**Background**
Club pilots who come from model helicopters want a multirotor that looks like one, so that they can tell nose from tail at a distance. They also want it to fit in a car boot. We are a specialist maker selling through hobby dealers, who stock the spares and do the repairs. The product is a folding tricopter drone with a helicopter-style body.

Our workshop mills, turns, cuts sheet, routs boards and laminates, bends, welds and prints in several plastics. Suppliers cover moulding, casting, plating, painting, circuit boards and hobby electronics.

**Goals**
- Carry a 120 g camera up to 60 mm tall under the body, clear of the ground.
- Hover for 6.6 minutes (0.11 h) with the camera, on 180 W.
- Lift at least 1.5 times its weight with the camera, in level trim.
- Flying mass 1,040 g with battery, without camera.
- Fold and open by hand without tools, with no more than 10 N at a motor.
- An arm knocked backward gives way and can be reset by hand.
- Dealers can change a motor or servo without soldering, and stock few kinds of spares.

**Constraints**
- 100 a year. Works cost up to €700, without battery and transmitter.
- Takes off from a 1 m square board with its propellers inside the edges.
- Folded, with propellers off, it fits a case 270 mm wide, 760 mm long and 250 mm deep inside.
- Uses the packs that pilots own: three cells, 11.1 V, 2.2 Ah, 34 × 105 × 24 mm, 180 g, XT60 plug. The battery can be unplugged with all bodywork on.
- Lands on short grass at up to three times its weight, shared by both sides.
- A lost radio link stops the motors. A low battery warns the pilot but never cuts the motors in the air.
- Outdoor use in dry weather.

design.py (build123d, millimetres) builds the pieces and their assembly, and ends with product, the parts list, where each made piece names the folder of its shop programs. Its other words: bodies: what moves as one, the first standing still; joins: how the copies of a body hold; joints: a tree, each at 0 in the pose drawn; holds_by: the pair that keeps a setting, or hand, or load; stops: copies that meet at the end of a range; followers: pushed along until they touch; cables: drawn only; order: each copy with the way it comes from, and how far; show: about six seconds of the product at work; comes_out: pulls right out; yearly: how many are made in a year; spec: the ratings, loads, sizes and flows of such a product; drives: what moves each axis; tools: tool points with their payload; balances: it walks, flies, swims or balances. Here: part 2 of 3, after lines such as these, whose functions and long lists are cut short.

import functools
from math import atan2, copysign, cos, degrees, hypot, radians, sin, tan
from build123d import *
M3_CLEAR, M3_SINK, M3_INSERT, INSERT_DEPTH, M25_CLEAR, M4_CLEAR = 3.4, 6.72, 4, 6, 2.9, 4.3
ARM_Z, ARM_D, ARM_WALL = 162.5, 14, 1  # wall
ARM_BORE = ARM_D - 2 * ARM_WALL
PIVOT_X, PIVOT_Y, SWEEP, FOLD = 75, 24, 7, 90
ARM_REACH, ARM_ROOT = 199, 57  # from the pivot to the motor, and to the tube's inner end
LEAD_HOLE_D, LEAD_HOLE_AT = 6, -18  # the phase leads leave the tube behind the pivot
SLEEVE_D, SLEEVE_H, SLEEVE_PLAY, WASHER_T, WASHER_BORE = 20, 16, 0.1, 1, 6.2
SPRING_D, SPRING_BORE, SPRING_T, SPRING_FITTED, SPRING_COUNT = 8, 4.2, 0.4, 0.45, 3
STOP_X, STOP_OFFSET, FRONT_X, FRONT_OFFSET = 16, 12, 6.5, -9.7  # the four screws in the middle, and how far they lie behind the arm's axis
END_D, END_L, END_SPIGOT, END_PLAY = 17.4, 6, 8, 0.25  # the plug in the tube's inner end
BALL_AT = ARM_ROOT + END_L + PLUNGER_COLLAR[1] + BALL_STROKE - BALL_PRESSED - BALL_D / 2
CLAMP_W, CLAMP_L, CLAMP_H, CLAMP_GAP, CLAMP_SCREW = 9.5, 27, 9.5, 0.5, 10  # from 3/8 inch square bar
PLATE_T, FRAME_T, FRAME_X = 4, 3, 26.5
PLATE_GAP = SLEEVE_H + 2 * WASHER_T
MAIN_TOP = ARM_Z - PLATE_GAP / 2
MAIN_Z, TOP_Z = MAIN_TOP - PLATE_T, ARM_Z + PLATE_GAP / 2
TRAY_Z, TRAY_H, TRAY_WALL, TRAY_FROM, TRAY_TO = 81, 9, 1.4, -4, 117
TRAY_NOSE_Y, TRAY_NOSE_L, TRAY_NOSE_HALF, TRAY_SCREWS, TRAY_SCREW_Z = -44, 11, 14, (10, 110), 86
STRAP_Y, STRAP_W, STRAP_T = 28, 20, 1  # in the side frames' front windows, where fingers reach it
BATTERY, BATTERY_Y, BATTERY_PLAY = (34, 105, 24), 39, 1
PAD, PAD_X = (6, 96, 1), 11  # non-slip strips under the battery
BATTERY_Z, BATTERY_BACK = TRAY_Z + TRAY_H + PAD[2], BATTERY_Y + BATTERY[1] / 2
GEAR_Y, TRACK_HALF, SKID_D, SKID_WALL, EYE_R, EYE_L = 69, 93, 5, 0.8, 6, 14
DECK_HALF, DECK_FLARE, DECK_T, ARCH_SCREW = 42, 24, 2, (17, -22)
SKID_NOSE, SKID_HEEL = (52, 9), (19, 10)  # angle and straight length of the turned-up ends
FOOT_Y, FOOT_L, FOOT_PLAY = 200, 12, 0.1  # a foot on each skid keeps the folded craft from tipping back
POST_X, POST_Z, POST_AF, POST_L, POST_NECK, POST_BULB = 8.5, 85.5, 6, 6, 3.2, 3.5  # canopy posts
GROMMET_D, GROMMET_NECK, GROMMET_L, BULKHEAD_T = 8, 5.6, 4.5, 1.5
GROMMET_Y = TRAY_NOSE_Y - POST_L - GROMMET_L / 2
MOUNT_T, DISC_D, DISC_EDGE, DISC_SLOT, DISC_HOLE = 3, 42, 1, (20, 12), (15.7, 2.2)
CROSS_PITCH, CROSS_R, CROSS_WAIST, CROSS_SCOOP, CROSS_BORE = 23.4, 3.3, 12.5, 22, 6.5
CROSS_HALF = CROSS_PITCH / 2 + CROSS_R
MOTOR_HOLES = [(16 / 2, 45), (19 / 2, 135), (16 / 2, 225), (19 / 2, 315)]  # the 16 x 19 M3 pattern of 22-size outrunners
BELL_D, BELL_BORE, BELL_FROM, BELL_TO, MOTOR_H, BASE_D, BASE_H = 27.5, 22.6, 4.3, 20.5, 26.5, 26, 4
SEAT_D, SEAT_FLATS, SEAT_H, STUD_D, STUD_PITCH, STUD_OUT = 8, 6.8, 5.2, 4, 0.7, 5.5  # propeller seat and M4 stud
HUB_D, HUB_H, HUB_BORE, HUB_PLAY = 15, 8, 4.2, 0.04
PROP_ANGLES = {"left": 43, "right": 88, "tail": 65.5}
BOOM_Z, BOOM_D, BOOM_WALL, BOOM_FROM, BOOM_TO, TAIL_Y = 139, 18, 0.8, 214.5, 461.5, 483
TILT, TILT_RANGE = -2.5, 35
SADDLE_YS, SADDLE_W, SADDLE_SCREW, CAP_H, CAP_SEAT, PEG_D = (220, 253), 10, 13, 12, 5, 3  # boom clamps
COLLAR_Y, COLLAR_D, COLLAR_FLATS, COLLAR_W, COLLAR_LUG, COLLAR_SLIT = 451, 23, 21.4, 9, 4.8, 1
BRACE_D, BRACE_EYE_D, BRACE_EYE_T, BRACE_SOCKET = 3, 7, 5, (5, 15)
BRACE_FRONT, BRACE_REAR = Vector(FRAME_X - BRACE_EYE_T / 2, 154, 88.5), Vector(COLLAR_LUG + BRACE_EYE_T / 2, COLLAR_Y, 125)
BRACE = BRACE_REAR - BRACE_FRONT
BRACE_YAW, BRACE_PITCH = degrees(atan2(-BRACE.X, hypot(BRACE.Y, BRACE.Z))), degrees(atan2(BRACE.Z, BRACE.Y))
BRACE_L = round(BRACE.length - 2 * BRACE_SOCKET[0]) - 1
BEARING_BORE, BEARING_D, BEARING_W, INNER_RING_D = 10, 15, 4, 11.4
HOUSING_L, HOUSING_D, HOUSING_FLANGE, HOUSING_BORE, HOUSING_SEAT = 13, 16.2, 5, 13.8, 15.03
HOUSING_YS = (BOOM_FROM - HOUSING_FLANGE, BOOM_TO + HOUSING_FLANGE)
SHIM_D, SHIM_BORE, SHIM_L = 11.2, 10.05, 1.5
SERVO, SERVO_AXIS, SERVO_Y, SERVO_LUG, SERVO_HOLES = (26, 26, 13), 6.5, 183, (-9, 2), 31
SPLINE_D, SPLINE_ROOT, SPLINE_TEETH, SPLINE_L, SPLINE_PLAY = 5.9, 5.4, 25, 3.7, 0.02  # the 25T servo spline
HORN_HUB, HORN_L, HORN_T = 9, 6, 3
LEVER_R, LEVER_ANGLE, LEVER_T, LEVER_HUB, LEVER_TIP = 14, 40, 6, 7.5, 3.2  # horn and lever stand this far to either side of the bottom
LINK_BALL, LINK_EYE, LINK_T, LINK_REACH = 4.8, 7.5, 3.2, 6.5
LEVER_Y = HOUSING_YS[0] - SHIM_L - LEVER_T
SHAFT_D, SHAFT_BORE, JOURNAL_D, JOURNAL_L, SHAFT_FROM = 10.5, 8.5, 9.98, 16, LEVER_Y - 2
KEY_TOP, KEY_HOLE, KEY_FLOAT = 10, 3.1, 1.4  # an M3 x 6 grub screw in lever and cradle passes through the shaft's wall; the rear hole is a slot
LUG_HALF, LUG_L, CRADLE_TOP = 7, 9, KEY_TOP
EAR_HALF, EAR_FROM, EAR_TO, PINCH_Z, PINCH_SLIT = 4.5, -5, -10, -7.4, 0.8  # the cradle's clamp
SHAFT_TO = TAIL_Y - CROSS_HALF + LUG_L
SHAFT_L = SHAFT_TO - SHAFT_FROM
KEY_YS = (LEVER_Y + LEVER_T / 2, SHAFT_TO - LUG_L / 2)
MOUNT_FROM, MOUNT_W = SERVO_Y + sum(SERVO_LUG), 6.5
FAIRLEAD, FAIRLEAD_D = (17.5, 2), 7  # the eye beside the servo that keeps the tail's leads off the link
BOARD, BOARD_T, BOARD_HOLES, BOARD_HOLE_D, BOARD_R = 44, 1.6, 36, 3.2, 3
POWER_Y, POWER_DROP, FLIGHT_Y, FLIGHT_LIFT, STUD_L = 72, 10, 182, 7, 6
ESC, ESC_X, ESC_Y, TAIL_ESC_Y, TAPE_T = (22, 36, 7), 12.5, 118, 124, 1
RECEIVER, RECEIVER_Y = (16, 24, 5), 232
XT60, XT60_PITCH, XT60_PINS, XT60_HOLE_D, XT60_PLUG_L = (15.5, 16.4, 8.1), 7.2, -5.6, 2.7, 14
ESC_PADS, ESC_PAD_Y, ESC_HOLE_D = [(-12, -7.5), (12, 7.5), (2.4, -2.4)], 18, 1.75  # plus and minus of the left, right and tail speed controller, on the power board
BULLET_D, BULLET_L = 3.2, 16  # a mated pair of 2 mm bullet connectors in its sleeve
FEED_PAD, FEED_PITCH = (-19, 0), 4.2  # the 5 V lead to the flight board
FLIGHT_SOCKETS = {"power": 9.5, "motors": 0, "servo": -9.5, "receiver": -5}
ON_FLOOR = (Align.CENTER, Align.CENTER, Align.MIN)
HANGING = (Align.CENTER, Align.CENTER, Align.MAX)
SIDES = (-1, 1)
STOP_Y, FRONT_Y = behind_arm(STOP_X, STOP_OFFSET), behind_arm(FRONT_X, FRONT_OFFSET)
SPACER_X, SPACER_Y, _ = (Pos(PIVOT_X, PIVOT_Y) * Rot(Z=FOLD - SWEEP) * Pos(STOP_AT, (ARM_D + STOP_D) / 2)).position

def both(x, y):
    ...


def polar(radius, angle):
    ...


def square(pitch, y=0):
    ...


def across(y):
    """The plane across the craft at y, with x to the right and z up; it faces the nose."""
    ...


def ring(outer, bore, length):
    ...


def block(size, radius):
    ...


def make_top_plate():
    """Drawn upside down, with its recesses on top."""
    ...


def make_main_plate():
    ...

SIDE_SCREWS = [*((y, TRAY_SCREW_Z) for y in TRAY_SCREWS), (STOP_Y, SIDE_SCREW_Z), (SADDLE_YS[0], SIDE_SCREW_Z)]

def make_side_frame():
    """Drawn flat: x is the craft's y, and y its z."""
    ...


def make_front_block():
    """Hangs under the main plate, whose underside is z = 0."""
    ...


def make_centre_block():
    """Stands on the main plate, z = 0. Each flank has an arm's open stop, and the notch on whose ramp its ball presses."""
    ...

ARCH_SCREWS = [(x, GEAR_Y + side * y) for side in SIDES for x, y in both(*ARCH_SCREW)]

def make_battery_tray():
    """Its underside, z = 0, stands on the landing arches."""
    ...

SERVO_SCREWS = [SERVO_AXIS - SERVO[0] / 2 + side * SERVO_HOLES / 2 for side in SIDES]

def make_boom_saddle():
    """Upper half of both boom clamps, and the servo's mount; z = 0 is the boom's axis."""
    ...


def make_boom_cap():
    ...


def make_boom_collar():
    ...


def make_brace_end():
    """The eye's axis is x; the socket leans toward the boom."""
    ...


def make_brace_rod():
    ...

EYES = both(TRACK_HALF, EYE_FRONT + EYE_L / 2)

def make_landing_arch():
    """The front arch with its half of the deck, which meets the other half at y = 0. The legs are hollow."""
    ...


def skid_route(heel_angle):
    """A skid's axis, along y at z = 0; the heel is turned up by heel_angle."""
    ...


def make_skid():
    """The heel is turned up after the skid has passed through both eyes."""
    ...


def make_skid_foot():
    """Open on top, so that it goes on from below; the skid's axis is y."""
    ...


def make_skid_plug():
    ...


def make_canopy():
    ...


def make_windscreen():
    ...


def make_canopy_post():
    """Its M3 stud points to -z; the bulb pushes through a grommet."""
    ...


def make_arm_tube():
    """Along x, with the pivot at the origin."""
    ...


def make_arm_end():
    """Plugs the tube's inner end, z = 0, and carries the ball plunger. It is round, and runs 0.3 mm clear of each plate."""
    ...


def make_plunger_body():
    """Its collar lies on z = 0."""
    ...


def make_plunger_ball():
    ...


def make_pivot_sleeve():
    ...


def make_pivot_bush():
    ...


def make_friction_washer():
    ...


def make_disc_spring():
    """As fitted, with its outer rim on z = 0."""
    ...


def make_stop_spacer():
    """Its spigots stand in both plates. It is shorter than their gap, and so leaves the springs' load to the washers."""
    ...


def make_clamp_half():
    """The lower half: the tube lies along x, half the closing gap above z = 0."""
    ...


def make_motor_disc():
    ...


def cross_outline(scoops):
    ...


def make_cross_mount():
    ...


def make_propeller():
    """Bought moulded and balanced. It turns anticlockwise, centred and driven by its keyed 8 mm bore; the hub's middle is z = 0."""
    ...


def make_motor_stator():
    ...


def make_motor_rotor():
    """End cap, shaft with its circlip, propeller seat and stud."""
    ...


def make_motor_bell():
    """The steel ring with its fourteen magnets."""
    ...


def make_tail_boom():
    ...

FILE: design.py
def make_bearing_housing():
    """Its outer face is z = 0; the spigot is bonded in the boom, and the bearing in the seat."""
    seat, outside = HOUSING_SEAT / 2, HOUSING_D / 2
    with BuildPart() as part:
        with BuildSketch(Plane.XZ):
            Polygon((seat + 0.3, 0), (BOOM_D / 2, 0), (BOOM_D / 2, HOUSING_FLANGE), (outside, HOUSING_FLANGE), (outside, HOUSING_L - 0.5), (outside - 0.3, HOUSING_L),
                    (HOUSING_BORE / 2, HOUSING_L), (HOUSING_BORE / 2, BEARING_W), (seat, BEARING_W), (seat, 0.3), align=None)
        revolve(axis=Axis.Z)
    return part.part


def make_cradle_shim():
    return ring(SHIM_D, SHIM_BORE, SHIM_L)


def make_tilt_shaft():
    """The key holes face -y."""
    end = [(JOURNAL_D / 2 - 0.3, 0), (JOURNAL_D / 2, 0.3), (JOURNAL_D / 2, JOURNAL_L), (SHAFT_D / 2, JOURNAL_L)]
    with BuildPart() as part:
        with BuildSketch(Plane.XZ):
            Polygon((SHAFT_BORE / 2, 0), *end, *((r, SHAFT_L - z) for r, z in reversed(end)), (SHAFT_BORE / 2, SHAFT_L), align=None)
        revolve(axis=Axis.Z)
        with BuildSketch(Plane.XZ):
            with Locations((0, KEY_YS[0] - SHAFT_FROM)):
                Circle(KEY_HOLE / 2)
            with Locations((0, KEY_YS[1] - SHAFT_FROM)):
                SlotCenterToCenter(KEY_FLOAT, KEY_HOLE, rotation=90)
        extrude(amount=SHAFT_D, mode=Mode.SUBTRACT)
    return part.part


def spline_outline(play):
    return [polar((SPLINE_ROOT if k % 2 else SPLINE_D) / 2 + play, k * 180 / SPLINE_TEETH) for k in range(2 * SPLINE_TEETH)]


LEVER_END, HORN_END = polar(LEVER_R, 90 - LEVER_ANGLE), polar(LEVER_R, 90 + LEVER_ANGLE)  # y points down


def make_tilt_lever():
    with BuildPart() as part:
        with BuildSketch() as sketch:
            Circle(LEVER_HUB)
            Rectangle(2 * LEVER_TIP, KEY_TOP, align=(Align.CENTER, Align.MAX))
            with Locations(Pos(*LEVER_END) * Rot(Z=90 - LEVER_ANGLE) * Pos(X=-LEVER_R / 2)):
                SlotCenterToCenter(LEVER_R, 2 * LEVER_TIP)
            fillet(sketch.vertices().filter_by(lambda v: abs(hypot(v.X, v.Y) - LEVER_HUB) < 0.01 and abs(v.Y) > 0.01), 1.5)
        extrude(amount=LEVER_T)
        with Locations((0, 0, LEVER_T)):
            CounterSinkHole(BEARING_BORE / 2, BEARING_BORE / 2 + 0.2, counter_sink_angle=90)
        with Locations(LEVER_END):
            Hole(3 / 2)  # M3
        with Locations(across(-KEY_TOP)), Locations((0, LEVER_T / 2)):
            Hole(3 / 2, KEY_TOP)  # M3
    return part.part


def make_servo_horn():
    """z = 0 is the root of the servo's spline."""
    with BuildPart() as part:
        with BuildSketch(Plane.XY.offset(HORN_L)):
            Circle(HORN_HUB / 2)
        extrude(amount=0.5 - HORN_L)
        with BuildSketch(Plane.XY.offset(HORN_L)), Locations(Pos(*HORN_END) * Rot(Z=90 + LEVER_ANGLE) * Pos(X=-LEVER_R / 2)):
            SlotCenterToCenter(LEVER_R, 2 * LEVER_TIP)
        extrude(amount=-HORN_T)
        with BuildSketch():
            Polygon(*spline_outline(SPLINE_PLAY), align=None)
        extrude(amount=SPLINE_L, mode=Mode.SUBTRACT)
        Hole(3.2 / 2)
        with Locations(HORN_END):
            Hole(3 / 2)
    return part.part


def make_ball_stud():
    """Its M3 thread points to -z."""
    with BuildPart() as part:
        with BuildSketch():
            RegularPolygon(5 / 2, 6, major_radius=False)
        extrude(amount=2)
        Cylinder(3 / 2, 4.5, align=HANGING)
        Cylinder(1.3, LINK_REACH, align=ON_FLOOR)
        with Locations((0, 0, LINK_REACH)):
            Sphere(LINK_BALL / 2)
    return part.part


def make_ball_link():
    """Its eyes snap over the balls of horn and lever; it takes up what the servo is out of line with the shaft."""
    with BuildPart() as part:
        Box(2 * LEVER_END[0], LINK_T + 0.8, LINK_T)
        with Locations(*both(LEVER_END[0], 0)):
            Cylinder(LINK_EYE / 2, LINK_T)
            Sphere(LINK_BALL / 2 + 0.02, mode=Mode.SUBTRACT)
            Hole(LINK_BALL / 2 - 0.3)
    return part.part


def make_tail_cradle():
    """The tilt axis is y, and the motor stands over the origin. A screw through both ears draws the slit lug shut on the shaft."""
    outline, lug_y = cross_outline((0, 90, 180)), LUG_L / 2 - CROSS_HALF
    with BuildPart() as part:
        extrude(outline.moved(Pos(Z=CRADLE_TOP)), -MOUNT_T)
        for half, bottom in ((LUG_HALF, EAR_FROM), (EAR_HALF, EAR_TO)):
            with BuildSketch(Plane.XY.offset(bottom)), Locations((0, lug_y)):
                Rectangle(2 * half, LUG_L)
            extrude(amount=CRADLE_TOP - MOUNT_T - bottom)
        with Locations(across(-CROSS_HALF)):
            CounterSinkHole(BEARING_BORE / 2, BEARING_BORE / 2 + 0.2, LUG_L, 90)
        with Locations(*square(CROSS_PITCH)):
            Hole(M25_CLEAR / 2)
        with Locations((0, lug_y, CRADLE_TOP)):
            Hole(3 / 2, CRADLE_TOP)  # M3
        with Locations(Plane.YZ.offset(-EAR_HALF).reverse()), Locations((lug_y, -PINCH_Z)):
            CounterBoreHole(2.5 / 2, M25_CLEAR / 2, EAR_HALF)  # M2.5
        with Locations((0, lug_y)):
            Box(PINCH_SLIT, LUG_L, -EAR_TO, align=HANGING, mode=Mode.SUBTRACT)
    return part.part


def make_servo_case():
    """Its output stands at the origin and points along y."""
    width, length, height = SERVO
    with BuildPart() as part:
        with Locations((SERVO_AXIS - width / 2, -1)):
            Box(width, length, height, align=(Align.CENTER, Align.MAX, Align.CENTER))
        fillet(part.edges().filter_by(Axis.Y), 1)
        with Locations((SERVO_AXIS - width / 2, SERVO_LUG[0])):
            Box(SERVO_HOLES + 5, SERVO_LUG[1], height - 2, align=(Align.CENTER, Align.MIN, Align.CENTER))
        with Locations(Plane.XZ), Locations(*((x, 0) for x in SERVO_SCREWS)):
            Hole(2.4 / 2)
        with Locations(across(-1).reverse()):
            Hole(8.1 / 2, 5)
    return part.part


def make_servo_output():
    with BuildPart() as part:
        Cylinder(4, 5.9, align=HANGING)
        with BuildSketch():
            Polygon(*spline_outline(0), align=None)
        extrude(amount=SPLINE_L)
        with Locations((0, 0, SPLINE_L)):
            Hole(3 / 2, 7)
    return part.part


# ---------------------------------------------------------------- electrics and other bought parts

def board_blank():
    with BuildPart() as part:
        with BuildSketch():
            RectangleRounded(BOARD, BOARD, BOARD_R)
        extrude(amount=BOARD_T)
        with Locations(*square(BOARD_HOLES)):
            Hole(BOARD_HOLE_D / 2)
    return part.part


def make_power_board():
    blank = board_blank()
    with BuildPart() as part:
        add(blank)
        with Locations(*both(XT60_PITCH / 2, XT60_PINS)):
            Hole(XT60_HOLE_D / 2)
        with Locations(*((x, ESC_PAD_Y) for pair in ESC_PADS for x in pair)):
            Hole(ESC_HOLE_D / 2)
    return part.part


def make_flight_board():
    return board_blank()


def make_receiver():
    with BuildPart() as part:
        Box(*RECEIVER, align=ON_FLOOR)
        with Locations((0, RECEIVER[1] / 2, RECEIVER[2] / 2)):
            Cylinder(0.6, 31, rotation=(0, 90, 0))  # quarter-wave aerial
    return part.part


def make_battery_socket():
    """XT60PW-M: it lies on the board with its mouth toward -y."""
    with BuildPart() as part:
        Box(*XT60, align=(Align.CENTER, Align.MIN, Align.MIN))
        with Locations((0, 0, 0.8)):
            Box(XT60[0] - 1.6, 7, XT60[2] - 1.6, align=(Align.CENTER, Align.MIN, Align.MIN), mode=Mode.SUBTRACT)
        with Locations(*((x, y, -BOARD_T - 0.5) for x, y in both(XT60_PITCH / 2, XT60_PINS + BOARD / 2))):
            Cylinder(XT60_HOLE_D / 2 - 0.1, BOARD_T + XT60[2] / 2, align=ON_FLOOR)
    return part.part


def make_battery_plug():
    with BuildPart() as part:
        Box(XT60[0], XT60_PLUG_L, XT60[2] - 0.4, align=(Align.CENTER, Align.MAX, Align.CENTER))
        chamfer(part.edges().filter_by(Axis.Y).group_by(Axis.X)[0], 2)
        Box(XT60[0] - 1.6, 6.8, XT60[2] - 1.6, align=(Align.CENTER, Align.MIN, Align.CENTER))
    return part.part


def make_battery_strap():
    """Round the battery, its strips and the tray's floor, which is z = 0."""
    width, height = BATTERY[0], BATTERY[2] + PAD[2]
    with BuildPart() as part:
        with BuildSketch(Plane.XZ):
            with Locations((0, (height - TRAY_WALL) / 2)):
                RectangleRounded(width + 2 * STRAP_T, height + TRAY_WALL + 2 * STRAP_T, STRAP_T + 0.5)
                RectangleRounded(width, height + TRAY_WALL, 0.5, mode=Mode.SUBTRACT)
        extrude(amount=STRAP_W / 2, both=True)
    return part.part


def make_grommet():
    with BuildPart() as part:
        Cylinder(GROMMET_D / 2, GROMMET_L)
        fillet(part.edges().filter_by(GeomType.CIRCLE), 0.6)
        with BuildSketch():
            Circle(GROMMET_D)
            Circle(GROMMET_NECK / 2, mode=Mode.SUBTRACT)
        extrude(amount=BULKHEAD_T / 2, both=True, mode=Mode.SUBTRACT)
        Hole(POST_NECK / 2 - 0.1)
    return part.part


def cable_bush(d, length=3.5):
    """Its flange lies on z = 0, over a hole of diameter d."""
    with BuildPart() as part:
        Cylinder(d / 2 - 0.03, length, align=HANGING)
        Cylinder(d / 2 + 0.7, 0.6, align=ON_FLOOR)
        Hole(d / 2 - 0.6)
    return part.part


def make_bullet_pair():
    with BuildPart() as part:
        Cylinder(BULLET_D / 2, BULLET_L, align=ON_FLOOR)
        chamfer(part.edges().filter_by(GeomType.CIRCLE), 0.5)
    return part.part


def make_board_post():
    """Its stud points to -z."""
    with BuildPart() as part:
        with BuildSketch():
            RegularPolygon(5.5 / 2, 6, major_radius=False)
        extrude(amount=POWER_DROP)
        Cylinder(3 / 2, STUD_L, align=HANGING)
        with Locations((0, 0, POWER_DROP)):
            Hole(3 / 2, STUD_L)
    return part.part


def make_board_damper():
    with BuildPart() as part:
        Cylinder(3, FLIGHT_LIFT, align=ON_FLOOR)
        with Locations((0, 0, FLIGHT_LIFT / 2)):
            Cylinder(3 / 2, FLIGHT_LIFT + 2 * STUD_L)
    return part.part


def screw(d, length, head, key):
    """A socket screw; head is the outline of half its head, from the rim of the bearing face to the top."""
    top = head[-1][1]
    with BuildPart() as part:
        with BuildSketch(Plane.XZ):
            Polygon((0, -length), (0.38 * d, -length), (d / 2, 0.12 * d - length), *([(d / 2, 0)] if head[0][1] == 0 else []), *head, (0, top), align=None)
        revolve(axis=Axis.Z)
        with BuildSketch(Plane.XY.offset(top)):
            RegularPolygon(key / 2, 6, major_radius=False)
        extrude(amount=-0.45 * d, mode=Mode.SUBTRACT)
    return part.part


def cap_screw(d, length):
    head, key = {2.5: (4.5, 2), 3: (5.5, 2.5), 4: (7, 3)}[d]
    return screw(d, length, [(head / 2, 0), (head / 2, 0.9 * d), (0.45 * head, d)], key)


def button_screw(d, length):
    head, high, key = {2.5: (4.7, 1.4, 1.5), 3: (5.7, 1.65, 2)}[d]
    return screw(d, length, [(head / 2, 0), (head / 2, 0.15 * high), (0.46 * head, 0.4 * high), (0.35 * head, 0.75 * high), (0.23 * head, high)], key)


def nut(d, locking=False):
    """The plain M3 nut is the thin one."""
    flats, high, collar = {3: (5.5, 2.4 if locking else 1.5, 4), 4: (7, 3.2, 5)}[d]
    with BuildPart() as part:
        with BuildSketch():
            RegularPolygon(flats / 2, 6, major_radius=False)
        extrude(amount=high)
        if locking:
            with Locations((0, 0, high)):
                Cone(0.47 * flats, 0.4 * flats, collar - high, align=ON_FLOOR)
        Hole(d / 2)
    return part.part


def insert(length):
    with BuildPart() as part:
        Cylinder(M3_INSERT / 2, length, align=HANGING)
        Hole(3 / 2)
    return part.part


# ---------------------------------------------------------------- places

UP, DOWN, RIGHT, LEFT, AFT, FORE = [0, 0, 1], [0, 0, -1], [1, 0, 0], [-1, 0, 0], [0, 1, 0], [0, -1, 0]
FLIP, TO_TAIL, TO_NOSE = Rot(X=180), Rot(X=-90), Rot(X=90)
ARMS = [Pos(-PIVOT_X, PIVOT_Y, ARM_Z) * Rot(Z=180 + SWEEP), Pos(PIVOT_X, PIVOT_Y, ARM_Z) * Rot(Z=-SWEEP)]
TUBES = [ARMS[0] * FLIP, ARMS[1]]
TIPS = [arm * Pos(X=ARM_REACH) for arm in ARMS]
BOOM = Pos(Z=BOOM_Z)
TAIL = BOOM * Rot(Y=TILT)
CLAMP_TOP = CLAMP_H + CLAMP_GAP / 2
CROSSES = [*(tip * Pos(Z=CLAMP_TOP + MOUNT_T) for tip in TIPS), TAIL * Pos(0, TAIL_Y, CRADLE_TOP) * Rot(Z=90)]
MOTORS = [cross * Pos(Z=MOUNT_T) for cross in CROSSES]
ROTORS = [motor * Rot(Z=angle - heading) for motor, angle, heading in zip(MOTORS, PROP_ANGLES.values(), (180 + SWEEP, -SWEEP, 90))]
ARCHES = [Pos(Y=GEAR_Y), Pos(Y=GEAR_Y) * Rot(Z=180)]
POWER = Pos(0, POWER_Y, MAIN_Z - POWER_DROP) * FLIP  # its socket faces aft, into the side frames' big windows
FLIGHT = Pos(0, FLIGHT_Y, MAIN_TOP + FLIGHT_LIFT)
ESCS = [*(Pos(side * ESC_X, ESC_Y, MAIN_TOP) for side in SIDES), Pos(0, TAIL_ESC_Y, MAIN_Z) * Rot(Y=180)]
SOCKET = POWER * Pos(0, -BOARD / 2, BOARD_T)
CLAMP_SCREWS = [p for y in SADDLE_YS for p in both(SADDLE_SCREW, y)]
ROOTS = [arm * Pos(X=-ARM_ROOT) * Rot(Y=-90) for arm in ARMS]
BOOM_ENDS = [Pos(Y=y) * turn for y, turn in zip(HOUSING_YS, (TO_TAIL, TO_NOSE))]
SKID_ROUTE = skid_route(SKID_HEEL[0])
SKID_ENDS = [Pos(side * TRACK_HALF, 0, EYE_R) * Plane(SKID_ROUTE @ t, z_dir=SKID_ROUTE % t * (2 * t - 1)).location for side in SIDES for t in (0, 1)]
# Bullet connectors: in the mouth of each arm, and at each speed controller
PHASES, BULLET_PITCH, BULLET_R, MOUTH_AT = (-1, 0, 1), BULLET_D + 0.8, 2.3, ARM_REACH - 4
ESC_Z, UNDER_Z = MAIN_TOP + TAPE_T + ESC[2] / 2, MAIN_Z - TAPE_T - ESC[2] / 2
ESC_FRONT, ESC_BACK, TAIL_ESC_FRONT, TAIL_ESC_BACK = (y + side * ESC[1] / 2 for y in (ESC_Y, TAIL_ESC_Y) for side in SIDES)


def bundle(radius, phase):
    """Where one of three leads lies in their triangle: aside of its middle, and above it."""
    down, aside = polar(radius, 120 * phase)
    return aside, -down


MOUTH_BULLETS = [[arm * Pos(MOUTH_AT, *bundle(BULLET_R, j)) * Rot(Y=-90) for j in PHASES] for arm in ARMS]
ESC_BULLETS = [*([Pos(side * ESC_X + j * BULLET_PITCH, ESC_FRONT - 6 - BULLET_L, ESC_Z + 1) * TO_TAIL for j in PHASES] for side in SIDES),
               [BOOM * Pos(Y=MOUNT_FROM - 2) * TO_NOSE * Pos(*FAIRLEAD) * Pos(*bundle(BULLET_R, j)) for j in PHASES]]


def mirrored(point, side):
    return Vector(side * point.X, point.Y, point.Z)


def sideways(side, x, y, z):
    """A place on a flank, with z pointing outward."""
    return Pos(side * x, y, z) * Rot(Y=90 * side)


def at(place, *point):
    return [round(v, 3) for v in (place * Pos(*point)).position]


def way(place, *direction):
    return [round(v, 5) for v in (place * Pos(*direction)).position - place.position]


if __name__ == "__main__":
    side_frame, arch, skid_tube, cap, brace_end, brace_rod = make_side_frame(), make_landing_arch(), make_skid(), make_boom_cap(), make_brace_end(), make_brace_rod()
    tube, sleeve, bush, washer, stop, clamp, disc = make_arm_tube(), make_pivot_sleeve(), make_pivot_bush(), make_friction_washer(), make_stop_spacer(), make_clamp_half(), make_motor_disc()
    cross, stator, rotor, bell, propeller = make_cross_mount(), make_motor_stator(), make_motor_rotor(), make_motor_bell(), make_propeller()
    post, grommet, esc, tape = make_canopy_post(), make_grommet(), block(ESC, 2.5), block((ESC[0] - 5, ESC[1] - 2, TAPE_T), 0.1)
    inner_ring, outer_ring, board_post, damper = ring(INNER_RING_D, BEARING_BORE, BEARING_W), ring(BEARING_D, INNER_RING_D + 0.1, BEARING_W), make_board_post(), make_board_damper()
    m3x6, m3x8, m3x16, m25x6, m3x25, m3x30, m4x35 = button_screw(3, 6), button_screw(3, 8), button_screw(3, 16), button_screw(2.5, 6), cap_screw(3, 25), cap_screw(3, 30), cap_screw(4, 35)
    sunk, grub, tapping = screw(3, 6, [(1.5, -1.86), (3.36, 0)], 2), screw(3, 3, [(1.5, -0.2), (1.3, 0)], 1.5), screw(2.2, 6.5, [(2.1, 0), (2.1, 1.06), (1.4, 1.83)], 1.3)
    arm_end, key_screw, lead_bush, end_bush, shaft_bush = make_arm_end(), screw(3, 6, [(1.5, -0.2), (1.3, 0)], 1.5), cable_bush(LEAD_HOLE_D), cable_bush(ARM_BORE), cable_bush(SHAFT_BORE, 2)
    plunger, ball, spring, bullet, skid_plug, pad = make_plunger_body(), make_plunger_ball(), make_disc_spring(), make_bullet_pair(), make_skid_plug(), block(PAD, 0.1)
    housing, shim, stud, skid_foot = make_bearing_housing(), make_cradle_shim(), make_ball_stud(), make_skid_foot()
    m3_nut, lock_nut, m4_nut, brass_insert, short_insert = nut(3), nut(3, True), nut(4, True), insert(4), insert(3)
    spring_stack = [Pos(Z=(k + k % 2) * SPRING_FITTED) * Rot(X=180 * k) for k in range(SPRING_COUNT)]
    assembly = Compound(children=[
        Pos(Z=MAIN_Z) * make_main_plate(),  # Main plate-1
        Pos(Z=TOP_Z + PLATE_T) * Rot(Y=180) * make_top_plate(),  # Top plate-1
        *[Plane.YZ.offset(x).location * side_frame for x in (-FRAME_X - FRAME_T, FRAME_X)],  # Side frame
        Pos(Z=MAIN_Z) * make_front_block(),  # Front block-1
        Pos(Z=MAIN_TOP) * make_centre_block(),  # Centre block-1
        Pos(Z=TRAY_Z) * make_battery_tray(),  # Battery tray-1
        *[Pos(x, y, TRAY_Z + TRAY_H) * pad for x, y in both(PAD_X, BATTERY_Y)],  # Battery pad
        BOOM * make_boom_saddle(),  # Boom saddle-1
        *[BOOM * Pos(Y=y) * cap for y in SADDLE_YS],  # Boom cap
        *[sideways(side, FRAME_X, y, z) * brass_insert for side in SIDES for y, z in SIDE_SCREWS],  # Insert
        *[Pos(x, y, MAIN_Z) * brass_insert for x, y in both(STOP_X, STOP_Y) + both(FRONT_X, FRONT_Y)],  # Insert
        *[Pos(x, y, TRAY_Z) * FLIP * brass_insert for x, y in ARCH_SCREWS],  # Insert
        *[Pos(side * POST_X, TRAY_NOSE_Y, POST_Z) * TO_NOSE * brass_insert for side in SIDES],  # Insert
        *[sideways(side, FRAME_X + FRAME_T, y, z) * m3x8 for side in SIDES for y, z in SIDE_SCREWS],  # Frame screw, thread lock
        *[place * arch for place in ARCHES],  # Landing arch
        *[Pos(x, y, TRAY_Z - DECK_T) * FLIP * m3x8 for x, y in ARCH_SCREWS],  # Arch screw, thread lock
        *[Pos(side * TRACK_HALF, 0, EYE_R) * skid_tube for side in SIDES],  # Skid
        *[place * skid_plug for place in SKID_ENDS],  # Skid plug
        *[Pos(side * TRACK_HALF, FOOT_Y, EYE_R) * skid_foot for side in SIDES],  # Skid foot
        *[place * Pos(x, y, EYE_R - SKID_D / 2 - 3.2) * FLIP * short_insert for place in ARCHES for x, y in EYES],  # Skid insert
        *[place * Pos(x, y, EYE_R - SKID_D / 2 - 3) * FLIP * grub for place in ARCHES for x, y in EYES],  # Skid grub screw, thread lock
        make_canopy(),  # Canopy-1
        make_windscreen(),  # Windscreen-1
        *[Pos(side * POST_X, GROMMET_Y, POST_Z) * TO_NOSE * grommet for side in SIDES],  # Grommet
        *[Pos(side * POST_X, TRAY_NOSE_Y, POST_Z) * TO_NOSE * post for side in SIDES],  # Canopy post, thread lock
        *[place * tube for place in TUBES],  # Arm tube
        *[place * arm_end for place in ROOTS],  # Arm end
        *[place * Pos(Z=END_L) * plunger for place in ROOTS],  # Plunger body
        *[arm * Pos(X=-BALL_AT) * ball for arm in ARMS],  # Plunger ball
        *[arm * sleeve for arm in ARMS],  # Pivot sleeve
        *[arm * bush for arm in ARMS],  # Pivot bush
        *[arm * Pos(Z=z) * washer for z in (-PLATE_GAP / 2, SLEEVE_H / 2) for arm in ARMS],  # Friction washer
        *[Pos(x, y, TOP_Z + PLATE_T) * place * spring for x, y in both(PIVOT_X, PIVOT_Y) for place in spring_stack],  # Disc spring
        *[Pos(x, y, TOP_Z + PLATE_T + SPRING_COUNT * SPRING_FITTED) * m4x35 for x, y in both(PIVOT_X, PIVOT_Y)],  # Pivot bolt
        *[Pos(x, y, MAIN_Z) * FLIP * m4_nut for x, y in both(PIVOT_X, PIVOT_Y)],  # Pivot nut
        *[Pos(x, y, MAIN_TOP) * stop for x, y in both(SPACER_X, SPACER_Y)],  # Stop spacer
        *[Pos(x, y, TOP_Z + PLATE_T) * m3x30 for x, y in both(STOP_X, STOP_Y) + both(FRONT_X, FRONT_Y)],  # Stop screw, thread lock
        *[tip * Rot(X=roll) * Pos(Z=-CLAMP_GAP / 2) * clamp for tip in TIPS for roll in (0, 180)],  # Clamp half
        *[tip * Pos(0, side * CLAMP_SCREW, -CLAMP_TOP) * FLIP * m3x25 for tip in TIPS for side in SIDES],  # Clamp screw, thread lock
        *[tip * Pos(Z=CLAMP_TOP) * disc for tip in TIPS],  # Motor disc
        *[place * cross for place in CROSSES],  # Cross mount
        *[place * Pos(x, y, -MOUNT_T) * FLIP * m25x6 for place in CROSSES for x, y in square(CROSS_PITCH)],  # Mount screw, thread lock
        *[place * Pos(*polar(*hole)) * FLIP * sunk for place in CROSSES for hole in MOTOR_HOLES],  # Motor screw, thread lock
        *[place * stator for place in MOTORS],  # Motor stator
        *[place * rotor for place in ROTORS],  # Motor rotor
        *[place * bell for place in ROTORS],  # Motor bell
        *[place * Pos(Z=MOTOR_H + HUB_H / 2) * propeller for place in ROTORS],  # Propeller
        *[place * Pos(Z=MOTOR_H + HUB_H) * m4_nut for place in ROTORS],  # Propeller nut
        BOOM * Pos(Y=BOOM_FROM) * TO_TAIL * make_tail_boom(),  # Tail boom-1
        *[Pos(x, y, MAIN_TOP) * m3x25 for x, y in CLAMP_SCREWS],  # Boom screw
        *[Pos(x, y, BOOM_Z - CAP_SEAT) * FLIP * Rot(Z=30) * lock_nut for x, y in CLAMP_SCREWS],  # Lock nut
        BOOM * Pos(Y=COLLAR_Y) * make_boom_collar(),  # Boom collar-1
        *[Pos(mirrored(BRACE_FRONT, side)) * Rot(X=BRACE_PITCH) * Rot(Y=90 - 90 * side) * brace_end for side in SIDES],  # Brace end
        *[Pos(mirrored(BRACE_REAR, side)) * Rot(X=BRACE_PITCH + 180) * Rot(Y=90 + 90 * side) * brace_end for side in SIDES],  # Brace end
        *[Plane(mirrored(BRACE_FRONT + BRACE / 2, side), z_dir=mirrored(BRACE, side)).location * brace_rod for side in SIDES],  # Brace rod
        *[sideways(side, FRAME_X + FRAME_T, BRACE_FRONT.Y, BRACE_FRONT.Z) * m3x16 for side in SIDES],  # Brace screw
        *[sideways(side, FRAME_X - BRACE_EYE_T, BRACE_FRONT.Y, BRACE_FRONT.Z) * FLIP * lock_nut for side in SIDES],  # Lock nut
        sideways(-1, COLLAR_LUG + BRACE_EYE_T, BRACE_REAR.Y, BRACE_REAR.Z) * m3x25,  # Collar screw-1
        sideways(1, COLLAR_LUG + BRACE_EYE_T, BRACE_REAR.Y, BRACE_REAR.Z) * lock_nut,  # Lock nut
        *[BOOM * place * housing for place in BOOM_ENDS],  # Bearing housing
        *[BOOM * place * outer_ring for place in BOOM_ENDS],  # Bearing outer ring
        *[TAIL * place * inner_ring for place in BOOM_ENDS],  # Bearing inner ring
        *[TAIL * place * Pos(Z=-SHIM_L) * shim for place in BOOM_ENDS],  # Cradle shim
        TAIL * Pos(Y=SHAFT_FROM) * TO_TAIL * make_tilt_shaft(),  # Tilt shaft-1
        TAIL * Pos(Y=TAIL_Y) * make_tail_cradle(),  # Tail cradle-1
        TAIL * sideways(-1, EAR_HALF, KEY_YS[1], PINCH_Z) * cap_screw(2.5, 10),  # Pinch screw, thread lock-1
        TAIL * Pos(Y=LEVER_Y) * TO_TAIL * make_tilt_lever(),  # Tilt lever-1
        *[TAIL * Pos(0, y, KEY_TOP) * key_screw for y in KEY_YS],  # Key screw, thread lock
        TAIL * Pos(Y=SERVO_Y) * TO_TAIL * make_servo_horn(),  # Servo horn-1
        TAIL * Pos(Y=SERVO_Y + HORN_L) * TO_TAIL * m3x6,  # Horn screw, thread lock-1
        *[TAIL * Pos(x, y, -down) * turn * stud for (x, down), y, turn in ((HORN_END, SERVO_Y + HORN_L, TO_TAIL), (LEVER_END, LEVER_Y, TO_NOSE))],  # Ball stud, thread lock
        TAIL * Pos(0, LEVER_Y - LINK_REACH, -LEVER_END[1]) * TO_TAIL * make_ball_link(),  # Ball link-1
        *[tip * Pos(*DISC_HOLE, CLAMP_TOP) * FLIP * lead_bush for tip in TIPS],  # Cable bush
        *[place * Pos(LEAD_HOLE_AT, ARM_D / 2) * TO_TAIL * lead_bush for place in TUBES],  # Cable bush
        *[tip * sideways(1, CLAMP_W / 2, 0, 0) * end_bush for tip in TIPS],  # Tube bush
        *[TAIL * Pos(Y=y) * turn * shaft_bush for y, turn in ((SHAFT_FROM, TO_NOSE), (SHAFT_TO, TO_TAIL))],  # Shaft bush
        *[place * bullet for three in MOUTH_BULLETS + ESC_BULLETS for place in three],  # Bullet connector
        BOOM * Pos(Y=SERVO_Y) * make_servo_case(),  # Servo case-1

        TAIL * Pos(Y=SERVO_Y) * TO_TAIL * make_servo_output(),  # Servo output-1
        *[BOOM * Pos(x, SERVO_Y + SERVO_LUG[0]) * TO_NOSE * tapping for x in SERVO_SCREWS],  # Servo screw
        POWER * make_power_board(),  # Power board-1
        SOCKET * make_battery_socket(),  # Battery socket-1
        SOCKET * Pos(Z=XT60[2] / 2) * make_battery_plug(),  # Battery plug-1
        *[Pos(x, y, MAIN_Z) * FLIP * board_post for x, y in square(BOARD_HOLES, POWER_Y)],  # Board post
        FLIGHT * make_flight_board(),  # Flight board-1
        *[Pos(x, y, MAIN_TOP) * damper for x, y in square(BOARD_HOLES, FLIGHT_Y)],  # Board damper
        *[POWER * Pos(x, y, BOARD_T) * m3x6 for x, y in square(BOARD_HOLES)],  # Board screw, thread lock
        *[Pos(x, y, MAIN_TOP) * m3_nut for x, y in square(BOARD_HOLES, POWER_Y)],  # Board nut, thread lock
        *[Pos(x, y, MAIN_Z) * FLIP * m3_nut for x, y in square(BOARD_HOLES, FLIGHT_Y)],  # Board nut, thread lock
        *[FLIGHT * Pos(x, y, BOARD_T) * m3_nut for x, y in square(BOARD_HOLES)],  # Board nut, thread lock
        *[place * tape for place in ESCS],  # Foam tape
        *[place * Pos(Z=TAPE_T) * esc for place in ESCS],  # Speed controller
        Pos(0, RECEIVER_Y, MAIN_TOP) * make_receiver(),  # Receiver-1
        Pos(0, BATTERY_Y, BATTERY_Z) * block(BATTERY, 3),  # Battery-1
        Pos(0, STRAP_Y, TRAY_Z + TRAY_H) * make_battery_strap(),  # Battery strap-1
    ])


# ---------------------------------------------------------------- wiring

LEAD_D, WIRE_PITCH, WIRE_R, BEND_R = 1.8, 1.85, 1.07, 5.5
LEAD_Z, LEAD_OUT, LOOP_R, TAIL_LEAD_SKEW = MOUNT_T + 2.3, 52, 7.5, -23
PAD_Y, PAD_Z, FLIGHT_FRONT, FLIGHT_TOP = POWER_Y - ESC_PAD_Y, MAIN_Z - POWER_DROP, FLIGHT_Y - BOARD / 2, MAIN_TOP + FLIGHT_LIFT + BOARD_T


def run(body, place, *points):
    return [[body, at(place, *point), way(place, *heading)] for point, heading in points]


def fixed(*points):
    return [["frame", list(point), list(heading)] for point, heading in points]


def cable(d, colour, through):
    return {"d": d, "finish": f"{colour} rubber", "through": through}


def ribbon(d, colours, *points):
    """Cores that lie side by side, across the craft."""
    shifts = [(k - (len(colours) - 1) / 2) * (d + 0.1) for k in range(len(colours))]
    return [cable(d, colour, fixed(*(((x + shift, y, z), heading) for (x, y, z), heading in points))) for colour, shift in zip(colours, shifts)]


def motor_loop(body, cross, hole, j, skew=0):
    """One phase lead: out from the motor, round its slack loop, and down past the mount."""
    o, (x, y) = j * WIRE_PITCH, hole
    dx, dy = polar(WIRE_R, 120 * j)
    return (run(body, cross, ((10, -3 - o, LEAD_Z), RIGHT))
            + run(body, cross * Rot(Z=skew), ((LEAD_OUT, -LOOP_R - o, LEAD_Z), RIGHT), ((LEAD_OUT + LOOP_R + o, 0, LEAD_Z), AFT), ((LEAD_OUT, LOOP_R + o, LEAD_Z), LEFT))
            + run(body, cross, ((x + dx + BEND_R, y + o, LEAD_Z), LEFT), ((x + dx, y + dy, LEAD_Z - BEND_R), DOWN), ((x + dx, y + dy, -MOUNT_T - 0.6), DOWN)))


def into(body, bullet):
    return run(body, bullet, ((0, 0, 0), UP))


def out_of(body, bullet):
    return run(body, bullet, ((0, 0, BULLET_L), UP))


def arm_phase(k, side, j, row):
    """The motor's lead, the arm's, and the speed controller's. The arm's is laid in the tube before its inner end is plugged."""
    body, front, o = ("left arm", "right arm")[k], -side * 4, row * WIRE_PITCH
    mouth, plug, (du, dz) = MOUTH_BULLETS[k][j + 1], ESC_BULLETS[k][row + 1], polar(WIRE_R, 120 * row)
    motor = motor_loop(body, CROSSES[k], DISC_HOLE, j) + run(body, ARMS[k], ((ARM_REACH + CLAMP_W / 2 + 1, *bundle(WIRE_R, j)), LEFT)) + into(body, mouth)
    arm = (out_of(body, mouth)
           + run(body, ARMS[k], ((30, front, o), LEFT), ((LEAD_HOLE_AT + 8, front, o), LEFT), ((LEAD_HOLE_AT + du, side * 4, dz), (0, side, 0)), ((LEAD_HOLE_AT + du, side * 9, dz), (0, side, 0)))
           + fixed(((side * 51, 61, ARM_Z + o), (-side, 0, 0)), ((side * 43, 50, ARM_Z + o), FORE), ((side * 35, 39, ARM_Z + o), (-side, 0, 0)), ((side * 27, 50, ARM_Z + o), AFT)) + into("frame", plug))
    controller = out_of("frame", plug) + fixed(((plug.position.X, ESC_FRONT, plug.position.Z), AFT))
    return [cable(LEAD_D, "black", through) for through in (motor, arm, controller)]


def tail_phase(j):
    """Straight through the hollow shaft, where it only twists, and aside in the open gap between lever and horn."""
    plug, (x, z), turn = ESC_BULLETS[2][j + 1], bundle(WIRE_R, j), BEND_R + 1.5
    front, level = SHAFT_FROM - 0.6, BOOM_Z + FAIRLEAD[1] + z
    motor = (motor_loop("tail", CROSSES[2], (DISC_HOLE[0], 0), -j, TAIL_LEAD_SKEW)
             + run("tail", TAIL, ((x, TAIL_Y + DISC_HOLE[0] - turn, z), FORE), ((x, SHAFT_TO, z), FORE), ((x, front, z), FORE))
             + fixed(*(((aside, front - turn + x, level), RIGHT) for aside in (turn, FAIRLEAD[0] - turn)), ((FAIRLEAD[0] + x, front - 2 * turn, level), FORE)) + into("frame", plug))
    controller = out_of("frame", plug) + fixed(((8.5 + x, TAIL_ESC_BACK, UNDER_Z + z), FORE))
    return [cable(LEAD_D, "black", through) for through in (motor, controller)]


def feed_core(colour, k):
    """From its hole in the power board, across the board's back, outside its post, and up to the flight board."""
    shift, y = 1.4 * k, POWER_Y + k * FEED_PITCH
    return cable(1.3, colour, fixed(((FEED_PAD[0], y, PAD_Z), UP), ((FEED_PAD[0] + 4, y, PAD_Z + 4), RIGHT), ((15, y, PAD_Z + 4), RIGHT),
                                    ((23.6 - shift, POWER_Y + 14, PAD_Z + 5), AFT), ((23.6 - shift, POWER_Y + 30, PAD_Z + 6.5), AFT), ((19.5 - shift, ESC_BACK + 5, PAD_Z + 5.5), AFT),
                                    ((19.5 - shift, ESC_BACK + 12, MAIN_TOP - 1.5), UP), ((FLIGHT_SOCKETS["power"] + 2 * k, FLIGHT_FRONT, FLIGHT_TOP + 2.4), AFT)))


def to_pad(x):
    return ((x, POWER_Y + BOARD / 2, PAD_Z + 7), FORE), ((x, PAD_Y + 7, PAD_Z + 7), FORE), ((x, PAD_Y, PAD_Z), DOWN)


def esc_supply(colour, x, pad):
    turn = (ESC_Z - UNDER_Z - 1.5 + 2) / 2
    low = ESC_Z + 1.5 - 2 * turn
    return cable(2.2, colour, fixed(((x, ESC_BACK, ESC_Z + 1.5), AFT), ((x, ESC_BACK + 2, ESC_Z + 1.5), AFT), ((x, ESC_BACK + 2 + turn, low + turn), DOWN), ((x, ESC_BACK + 2, low), FORE),
                                    ((x, TAIL_ESC_FRONT + 2, low), FORE), *to_pad(pad)))


def battery_lead(colour, x):
    plug, low, high = POWER_Y + BOARD / 2 + XT60_PLUG_L, BATTERY_Z + BATTERY[2] - 6, PAD_Z - BOARD_T - XT60[2] / 2
    return cable(3.4, colour, fixed(((x, BATTERY_BACK, low), AFT), ((x, plug, low), AFT), ((x, plug + (high - low) / 2, (high + low) / 2), UP), ((x, plug, high), FORE)))


# Rails and what hangs on them:
#   11.1 V, 17 A hovering and 42 A in bursts, where the flight board caps the throttle (a full pack could drive 51 A): battery, two 14 AWG leads, XT60 plug (the isolator, pulled with the canopy on), 70 A fuse on the power board,
#     an 18 AWG pair to each 20 A speed controller
#     nothing cuts a motor in the air: the fuse takes a short, and from 3.5 V a cell the flight board sounds its buzzer and warns the transmitter through the receiver
#   three phases, 8 A hovering and 14 A in bursts: each speed controller to its motor, three 18 AWG PTFE leads with bullet connectors; the rotor's position is sensed from the windings
#   5 V, 2 A: converter on the power board, three-core lead (5 V, ground, battery sense) to the flight board, which passes it to the servo (1.2 A stalled), the buzzer and the receiver
#   3.3 V, 60 mA: regulator on the flight board, for its controller and the gyro and accelerometer
#   signals: flight board to each speed controller (pulse, ground), to the servo with its own potentiometer, and both ways to the receiver; the transmitter stops the motors, and so does a lost link
# The supply leads are soldered to the power board. The flight board's four sockets all differ; their plugs and the pack's balance lead are not drawn
CABLES = [
    *(lead for k, side in enumerate(SIDES) for j, row in zip(PHASES, (0, -1, 1)) for lead in arm_phase(k, side, j, row)),
    *(lead for j in PHASES for lead in tail_phase(j)),
    *(esc_supply(colour, side * x, pad) for side, pads in zip(SIDES, ESC_PADS) for colour, x, pad in zip(("red", "black"), (15.5, 12.7), pads)),
    *(cable(2.2, colour, fixed(((pad, TAIL_ESC_FRONT, UNDER_Z + 1.5), FORE), *to_pad(pad))) for colour, pad in zip(("red", "black"), ESC_PADS[2])),
    *(battery_lead(colour, side * XT60_PITCH / 2) for colour, side in zip(("red", "black"), SIDES)),
    *(feed_core(colour, k) for k, colour in enumerate(("red", "black", "yellow"), -1)),
    *(core for side in SIDES for core in ribbon(0.9, ("white", "black"), ((side * 5, ESC_BACK, ESC_Z), AFT), ((side * 2, FLIGHT_FRONT, FLIGHT_TOP + 1.5), AFT))),
    *ribbon(0.9, ("white", "black"), ((0, TAIL_ESC_BACK, UNDER_Z), AFT), ((0, TAIL_ESC_BACK + 6, UNDER_Z + 6), UP), ((0, TAIL_ESC_BACK + 6, FLIGHT_TOP - 4.5), UP),
            ((0, FLIGHT_FRONT - 4, FLIGHT_TOP + 1.5), AFT), ((0, FLIGHT_FRONT, FLIGHT_TOP + 1.5), AFT)),
    *ribbon(1.3, ("brown", "red", "orange"), *(((FLIGHT_SOCKETS["servo"], y, z), heading) for y, z, heading in (
        (SERVO_Y - 1 - SERVO[1], BOOM_Z, FORE), (ESC_BACK + 13, BOOM_Z + 7, UP), (ESC_BACK + 13, FLIGHT_TOP - 5.7, UP), (FLIGHT_FRONT - 4, FLIGHT_TOP + 1.3, AFT), (FLIGHT_FRONT - 2, FLIGHT_TOP + 1.3, AFT)))),
    *ribbon(0.9, ("yellow", "white", "red", "black"), ((FLIGHT_SOCKETS["receiver"], FLIGHT_FRONT + BOARD, FLIGHT_TOP + 1.5), AFT), ((FLIGHT_SOCKETS["receiver"], RECEIVER_Y - RECEIVER[1] / 2, MAIN_TOP + 3), AFT)),
]


# ---------------------------------------------------------------- product

def copies(name, *numbers):
    return [f"{name}-{n}" for n in numbers]


def made(name, material, finish, **more):
    return {name: {"folder": name.split(",")[0].lower().replace(" ", "_"), "material": material, "finish": finish, **more}}


def tapped(d, pitch, start, end, male=False):
    return {"male": male, "d": d, "pitch": pitch, "from": list(start), "to": list(end)}


def put(names, origin=None, travel=None, **more):
    return {"put": names if isinstance(names, list) else [names], **({"from": origin, "travel": travel} if origin else {}), **more}


def group(name, *steps):
    return {"group": name, "steps": list(steps)}


def four(name, k):
    return copies(name, *range(4 * k + 1, 4 * k + 5))


def motor_steps(k):
    """A motor on its cross mount."""
    n, up = k + 1, way(CROSSES[k], *UP)
    return group(f"motor {n}", put([f"Motor stator-{n}", f"Motor rotor-{n}", f"Motor bell-{n}"]), put(f"Cross mount-{n}", [-v for v in up], 10), put(four("Motor screw, thread lock", k), [-v for v in up], 10))


def three(name, k):
    return copies(name, *range(3 * k + 1, 3 * k + 4))


def arm_steps(k):
    """The bare arm, which stands on its bush in the main plate; and its bolt with the springs."""
    n, out, inward = k + 1, way(ARMS[k], *RIGHT), way(ARMS[k], *LEFT)
    return [group(f"plug {n}", put(f"Arm end-{n}"), put([f"Plunger body-{n}", f"Plunger ball-{n}"], inward, 12)),
            group(f"arm {n}", put(f"Arm tube-{n}"), put(f"Pivot sleeve-{n}", inward, ARM_ROOT + SLEEVE_D), put(f"Pivot bush-{n}", UP, 25), put(f"Cable bush-{n + 2}", way(ARMS[k], 0, SIDES[k], 0), 5),
                  put(f"@plug {n}", inward, 12), put(f"Tube bush-{n}", out, 5), put(f"Friction washer-{n}", DOWN, 5), put(f"Friction washer-{n + 2}", UP, 5)),
            group(f"bolt {n}", put(f"Pivot bolt-{n}"), *(put(spring, DOWN, 40) for spring in reversed(three("Disc spring", k))))]


def mount_steps(k):
    n = k + 1
    return [motor_steps(k),
            group(f"mount {n}", put(f"Motor disc-{n}"), put(f"Cable bush-{n}", DOWN, 5), put(f"@motor {n}", UP, 10), put(four("Mount screw, thread lock", k), DOWN, 10)),
            put(f"Clamp half-{2 * n}", UP, 15), put(f"@mount {n}", UP, 10), put(f"Clamp half-{2 * n - 1}", DOWN, 15), put(copies("Clamp screw, thread lock", 2 * n - 1, 2 * n), DOWN, 30),
            put(three("Bullet connector", k), way(ARMS[k], *RIGHT), 30)]


def brace_steps(k, side):
    along = list(mirrored(BRACE, side).normalized())
    return group(f"brace {k + 1}", put(f"Brace rod-{k + 1}"), put(f"Brace end-{k + 1}", [-v for v in along], 15), put(f"Brace end-{k + 3}", along, 15))


ALUMINIUM, LAMINATE, CARBON, NYLON = "aluminium 6061-T6", "phenolic laminate", "#2c2c2e plastic", "#262628 plastic"
BLACK_ANODISED, GREY_ANODISED, TEAL_ANODISED = "#2a2a2c anodised aluminium", "#9a9ea6 anodised aluminium", "#12a5a5 anodised aluminium"
MOTOR = "brushless outrunner motor 2213, 700 rpm/V, 11.1 V 14 A 155 W, sensorless, two ball bearings, M4 propeller stud"
SERVO_NAME = "digital metal-gear mini servo 5 V 0.4 N m with potentiometer, 25T spline"
BEARING, CONNECTOR, PLUNGER = "ball bearing 6700ZZ 10x15x4", "XT60 connector 60 A", "press-in ball plunger 8 x 9, acetal body, steel ball, spring 8 to 18 N over 1.9 mm"
TAIL_UP, TAIL_DOWN = way(TAIL, *UP), way(TAIL, *DOWN)
ROTOR_NAMES = ("left rotor", "right rotor", "tail rotor")
FULL_THRUST = 9.5  # newtons from one rotor, at 5,400 rpm and 14 A
STUD = [tapped(3, 0.5, (0, 0, 0), (0, 0, -STUD_L), True)]


def rotors(turns, parked=(0, 0, 0)):
    return {name: 360 * turns + angle for name, angle in zip(ROTOR_NAMES, parked)}


product = {
    "name": "Folding tricopter drone with helicopter-style body",
    "yearly": 100,
    "pieces": {
        **made("Main plate", LAMINATE, CARBON), **made("Top plate", LAMINATE, CARBON), **made("Side frame", LAMINATE, CARBON),
        **made("Front block", "PA12", NYLON), **made("Centre block", "PA12", NYLON), **made("Battery tray", "PA12", NYLON), **made("Boom saddle", "PA12", NYLON), **made("Boom cap", "PA12", NYLON),
        **made("Boom collar", "PA12", "#74777a plastic"), **made("Brace end", "PA12", NYLON), **made("Arm end", "PA12", "#9a9ea6 plastic"),
        **made("Landing arch", "PA12", NYLON), **made("Skid", ALUMINIUM, "aluminium", set=True), **made("Skid foot", "PA12", NYLON),
        **made("Canopy", "PA12", "#8e1616 paint"), **made("Windscreen", "resin", "#141416 paint"),
        **made("Canopy post, thread lock", ALUMINIUM, "aluminium", threads=[tapped(3, 0.5, (0, 0, -1.5), (0, 0, -4.5), True)]),
        **made("Arm tube", ALUMINIUM, GREY_ANODISED), **made("Pivot sleeve", ALUMINIUM, GREY_ANODISED), **made("Pivot bush", "brass C360", "brass"),
        **made("Friction washer", "acetal (POM)", "black plastic"), **made("Stop spacer", "acetal (POM)", "black plastic"), **made("Clamp half", ALUMINIUM, GREY_ANODISED),
        **made("Motor disc", ALUMINIUM, "#55575a anodised aluminium"), **made("Cross mount", ALUMINIUM, BLACK_ANODISED),
        **made("Tail boom", ALUMINIUM, TEAL_ANODISED), **made("Bearing housing", ALUMINIUM, TEAL_ANODISED), **made("Cradle shim", "brass C360", "brass"),
        **made("Tilt shaft", ALUMINIUM, "aluminium"), **made("Tilt lever", ALUMINIUM, "aluminium"), **made("Tail cradle", ALUMINIUM, BLACK_ANODISED),
        **made("Power board", "FR4", "black plastic"), **made("Flight board", "FR4", "black plastic"),
        "Motor stator": {"bought": MOTOR, "finish": "#1c1c22 paint", "grams": 26, "threads": [tapped(3, 0.5, (*polar(*hole), 0), (*polar(*hole), BASE_H)) for hole in MOTOR_HOLES]},
        "Motor rotor": {"bought": MOTOR, "finish": "#46464c paint", "grams": 6, "threads": [tapped(STUD_D, STUD_PITCH, (0, 0, MOTOR_H + SEAT_H), (0, 0, MOTOR_H + HUB_H + STUD_OUT), True)]},
        "Motor bell": {"bought": MOTOR, "finish": "#b4b800 paint", "grams": 15},
        "Propeller": {"bought": "three-blade propeller 300 x 125, moulded in glass-filled nylon and balanced, keyed 8 mm bore", "material": "PA6-GF30", "finish": "#38383a plastic"},
        "Servo case": {"bought": SERVO_NAME, "finish": "black plastic", "grams": 15},
        "Servo output": {"bought": SERVO_NAME, "finish": "brass", "grams": 2, "threads": [tapped(3, 0.5, (0, 0, SPLINE_L), (0, 0, SPLINE_L - 7))]},
        "Servo horn": {"bought": "aluminium servo horn 25T, M3 hole at 14 mm", "material": ALUMINIUM, "finish": "aluminium", "threads": [tapped(3, 0.5, (*HORN_END, HORN_L), (*HORN_END, HORN_L - HORN_T))]},
        "Ball stud, thread lock": {"bought": "ball stud 4.8 mm, M3 x 4.5", "material": "mild steel S235", "finish": "steel", "threads": [tapped(3, 0.5, (0, 0, 0), (0, 0, -4.5), True)]},
        "Ball link": {"bought": "double ball link for 4.8 mm balls, 18 mm centres", "material": "PA6", "finish": "black plastic"},
        "Bearing outer ring": {"bought": BEARING, "finish": "steel", "grams": 1}, "Bearing inner ring": {"bought": BEARING, "finish": "steel", "grams": 0.5},
        "Plunger body": {"bought": PLUNGER, "finish": "black plastic", "grams": 0.5}, "Plunger ball": {"bought": PLUNGER, "finish": "steel", "grams": 1.1},
        "Disc spring": {"bought": "disc spring DIN 2093 A 8 x 4.2 x 0.4, free height 0.6", "material": "spring steel", "finish": "blackened steel"},
        "Brace rod": {"bought": f"pultruded carbon rod {BRACE_D} mm, cut to {BRACE_L}", "finish": CARBON, "grams": 3.2},
        "Bullet connector": {"bought": "2 mm gold bullet connector 20 A, plug and socket in shrink sleeves", "finish": "black rubber", "grams": 0.4},
        "Battery pad": {"bought": "self-adhesive non-slip strip 6 x 96 x 1", "material": "silicone", "finish": "black rubber"},
        "Skid plug": {"bought": f"end plug for {SKID_D} mm tube", "material": "PA6", "finish": "#b8bcc0 plastic"},
        "Speed controller": {"bought": "brushless multirotor speed controller 20 A, 3S, which keeps running at low voltage", "finish": "black plastic", "grams": 12},
        "Receiver": {"bought": "radio receiver 2.4 GHz, 8 channels, 5 V, two-way serial link with telemetry and failsafe", "finish": "black plastic", "grams": 4},
        "Battery": {"bought": "LiPo battery 3S 11.1 V 2.2 Ah 30C", "finish": "#202024 plastic", "grams": 180},
        "Battery socket": {"bought": CONNECTOR + ", board socket XT60PW-M", "finish": "yellow plastic", "grams": 4},
        "Battery plug": {"bought": CONNECTOR + ", cable plug XT60H-F with grip", "finish": "yellow plastic", "grams": 4},
        "Battery strap": {"bought": "hook-and-loop strap 20 x 200", "material": "fabric", "finish": "black fabric", "grams": 3},
        "Foam tape": {"bought": "double-sided foam tape 1 mm", "material": "foam", "finish": "black rubber", "grams": 0.2},
        "Grommet": {"bought": "canopy grommet 3 x 5.6 x 1.5", "material": "rubber EPDM", "finish": "black rubber", "grams": 0.2},
        **{name: {"bought": f"open cable bush for a {d} mm hole", "material": "PA6", "finish": "black plastic", "grams": grams}
           for name, d, grams in (("Cable bush", LEAD_HOLE_D, 0.1), ("Shaft bush", SHAFT_BORE, 0.1), ("Tube bush", ARM_BORE, 0.2))},
        "Board post": {"bought": "aluminium standoff M3 x 10, male and female", "finish": BLACK_ANODISED, "grams": 0.7, "threads": STUD + [tapped(3, 0.5, (0, 0, POWER_DROP), (0, 0, POWER_DROP - STUD_L))]},
        "Board damper": {"bought": "anti-vibration mount 6 x 7, two M3 x 6 studs", "finish": "black rubber", "grams": 1, "threads": STUD + [tapped(3, 0.5, (0, 0, FLIGHT_LIFT), (0, 0, FLIGHT_LIFT + STUD_L), True)]},
        "Insert": {"bought": "INSERT M3x4"}, "Skid insert": {"bought": "INSERT M3x3"},
        **{name: {"bought": size, "finish": "blackened steel"} for name, size in {
            "Frame screw, thread lock": "ISO7380 M3x8", "Arch screw, thread lock": "ISO7380 M3x8", "Brace screw": "ISO7380 M3x16", "Board screw, thread lock": "ISO7380 M3x6", "Horn screw, thread lock": "ISO7380 M3x6",
            "Mount screw, thread lock": "ISO7380 M2.5x6", "Motor screw, thread lock": "ISO10642 M3x6", "Skid grub screw, thread lock": "ISO4026 M3x3", "Key screw, thread lock": "ISO4026 M3x6",
            "Stop screw, thread lock": "ISO4762 M3x30", "Pinch screw, thread lock": "ISO4762 M2.5x10", "Boom screw": "ISO4762 M3x25", "Collar screw": "ISO4762 M3x25"}.items()},
        "Clamp screw, thread lock": {"bought": "ISO4762 M3x25"}, "Pivot bolt": {"bought": "ISO4762 M4x35"}, "Pivot nut": {"bought": "ISO10511 M4"}, "Propeller nut": {"bought": "ISO10511 M4"},
        "Lock nut": {"bought": "ISO10511 M3"}, "Board nut, thread lock": {"bought": "ISO4035 M3"}, "Servo screw": {"bought": "TAPPING 2.2x6.5"},
    },
    "bodies": {
        "frame": ["Main plate-1"],
        "canopy": ["Canopy-1", "Windscreen-1", *copies("Grommet", 1, 2)],
        **{f"{name} arm": [*(f"{piece}-{n}" for piece in ("Arm tube", "Arm end", "Plunger body", "Tube bush", "Pivot sleeve", "Pivot bush", "Motor disc", "Cross mount", "Motor stator")),
                           *copies("Clamp half", 2 * n - 1, 2 * n), *copies("Cable bush", n, n + 2), *three("Bullet connector", n - 1),
                           *copies("Clamp screw, thread lock", 2 * n - 1, 2 * n), *four("Mount screw, thread lock", n - 1), *four("Motor screw, thread lock", n - 1)] for n, name in ((1, "left"), (2, "right"))},
        **{f"{name} ball": [f"Plunger ball-{n}"] for n, name in ((1, "left"), (2, "right"))},
        # Horn and lever turn about one line, so their link rides round with them
        "tail": ["Servo output-1", "Servo horn-1", "Horn screw, thread lock-1", "Ball link-1", "Tilt lever-1", "Tilt shaft-1", "Tail cradle-1", "Pinch screw, thread lock-1",
                 *(f"{piece}-{n}" for piece in ("Ball stud, thread lock", "Bearing inner ring", "Cradle shim", "Shaft bush", "Key screw, thread lock") for n in (1, 2)),
                 "Cross mount-3", "Motor stator-3", *four("Mount screw, thread lock", 2), *four("Motor screw, thread lock", 2)],
        **{name: [f"{piece}-{k + 1}" for piece in ("Motor rotor", "Motor bell", "Propeller", "Propeller nut")] for k, name in enumerate(ROTOR_NAMES)},
    },
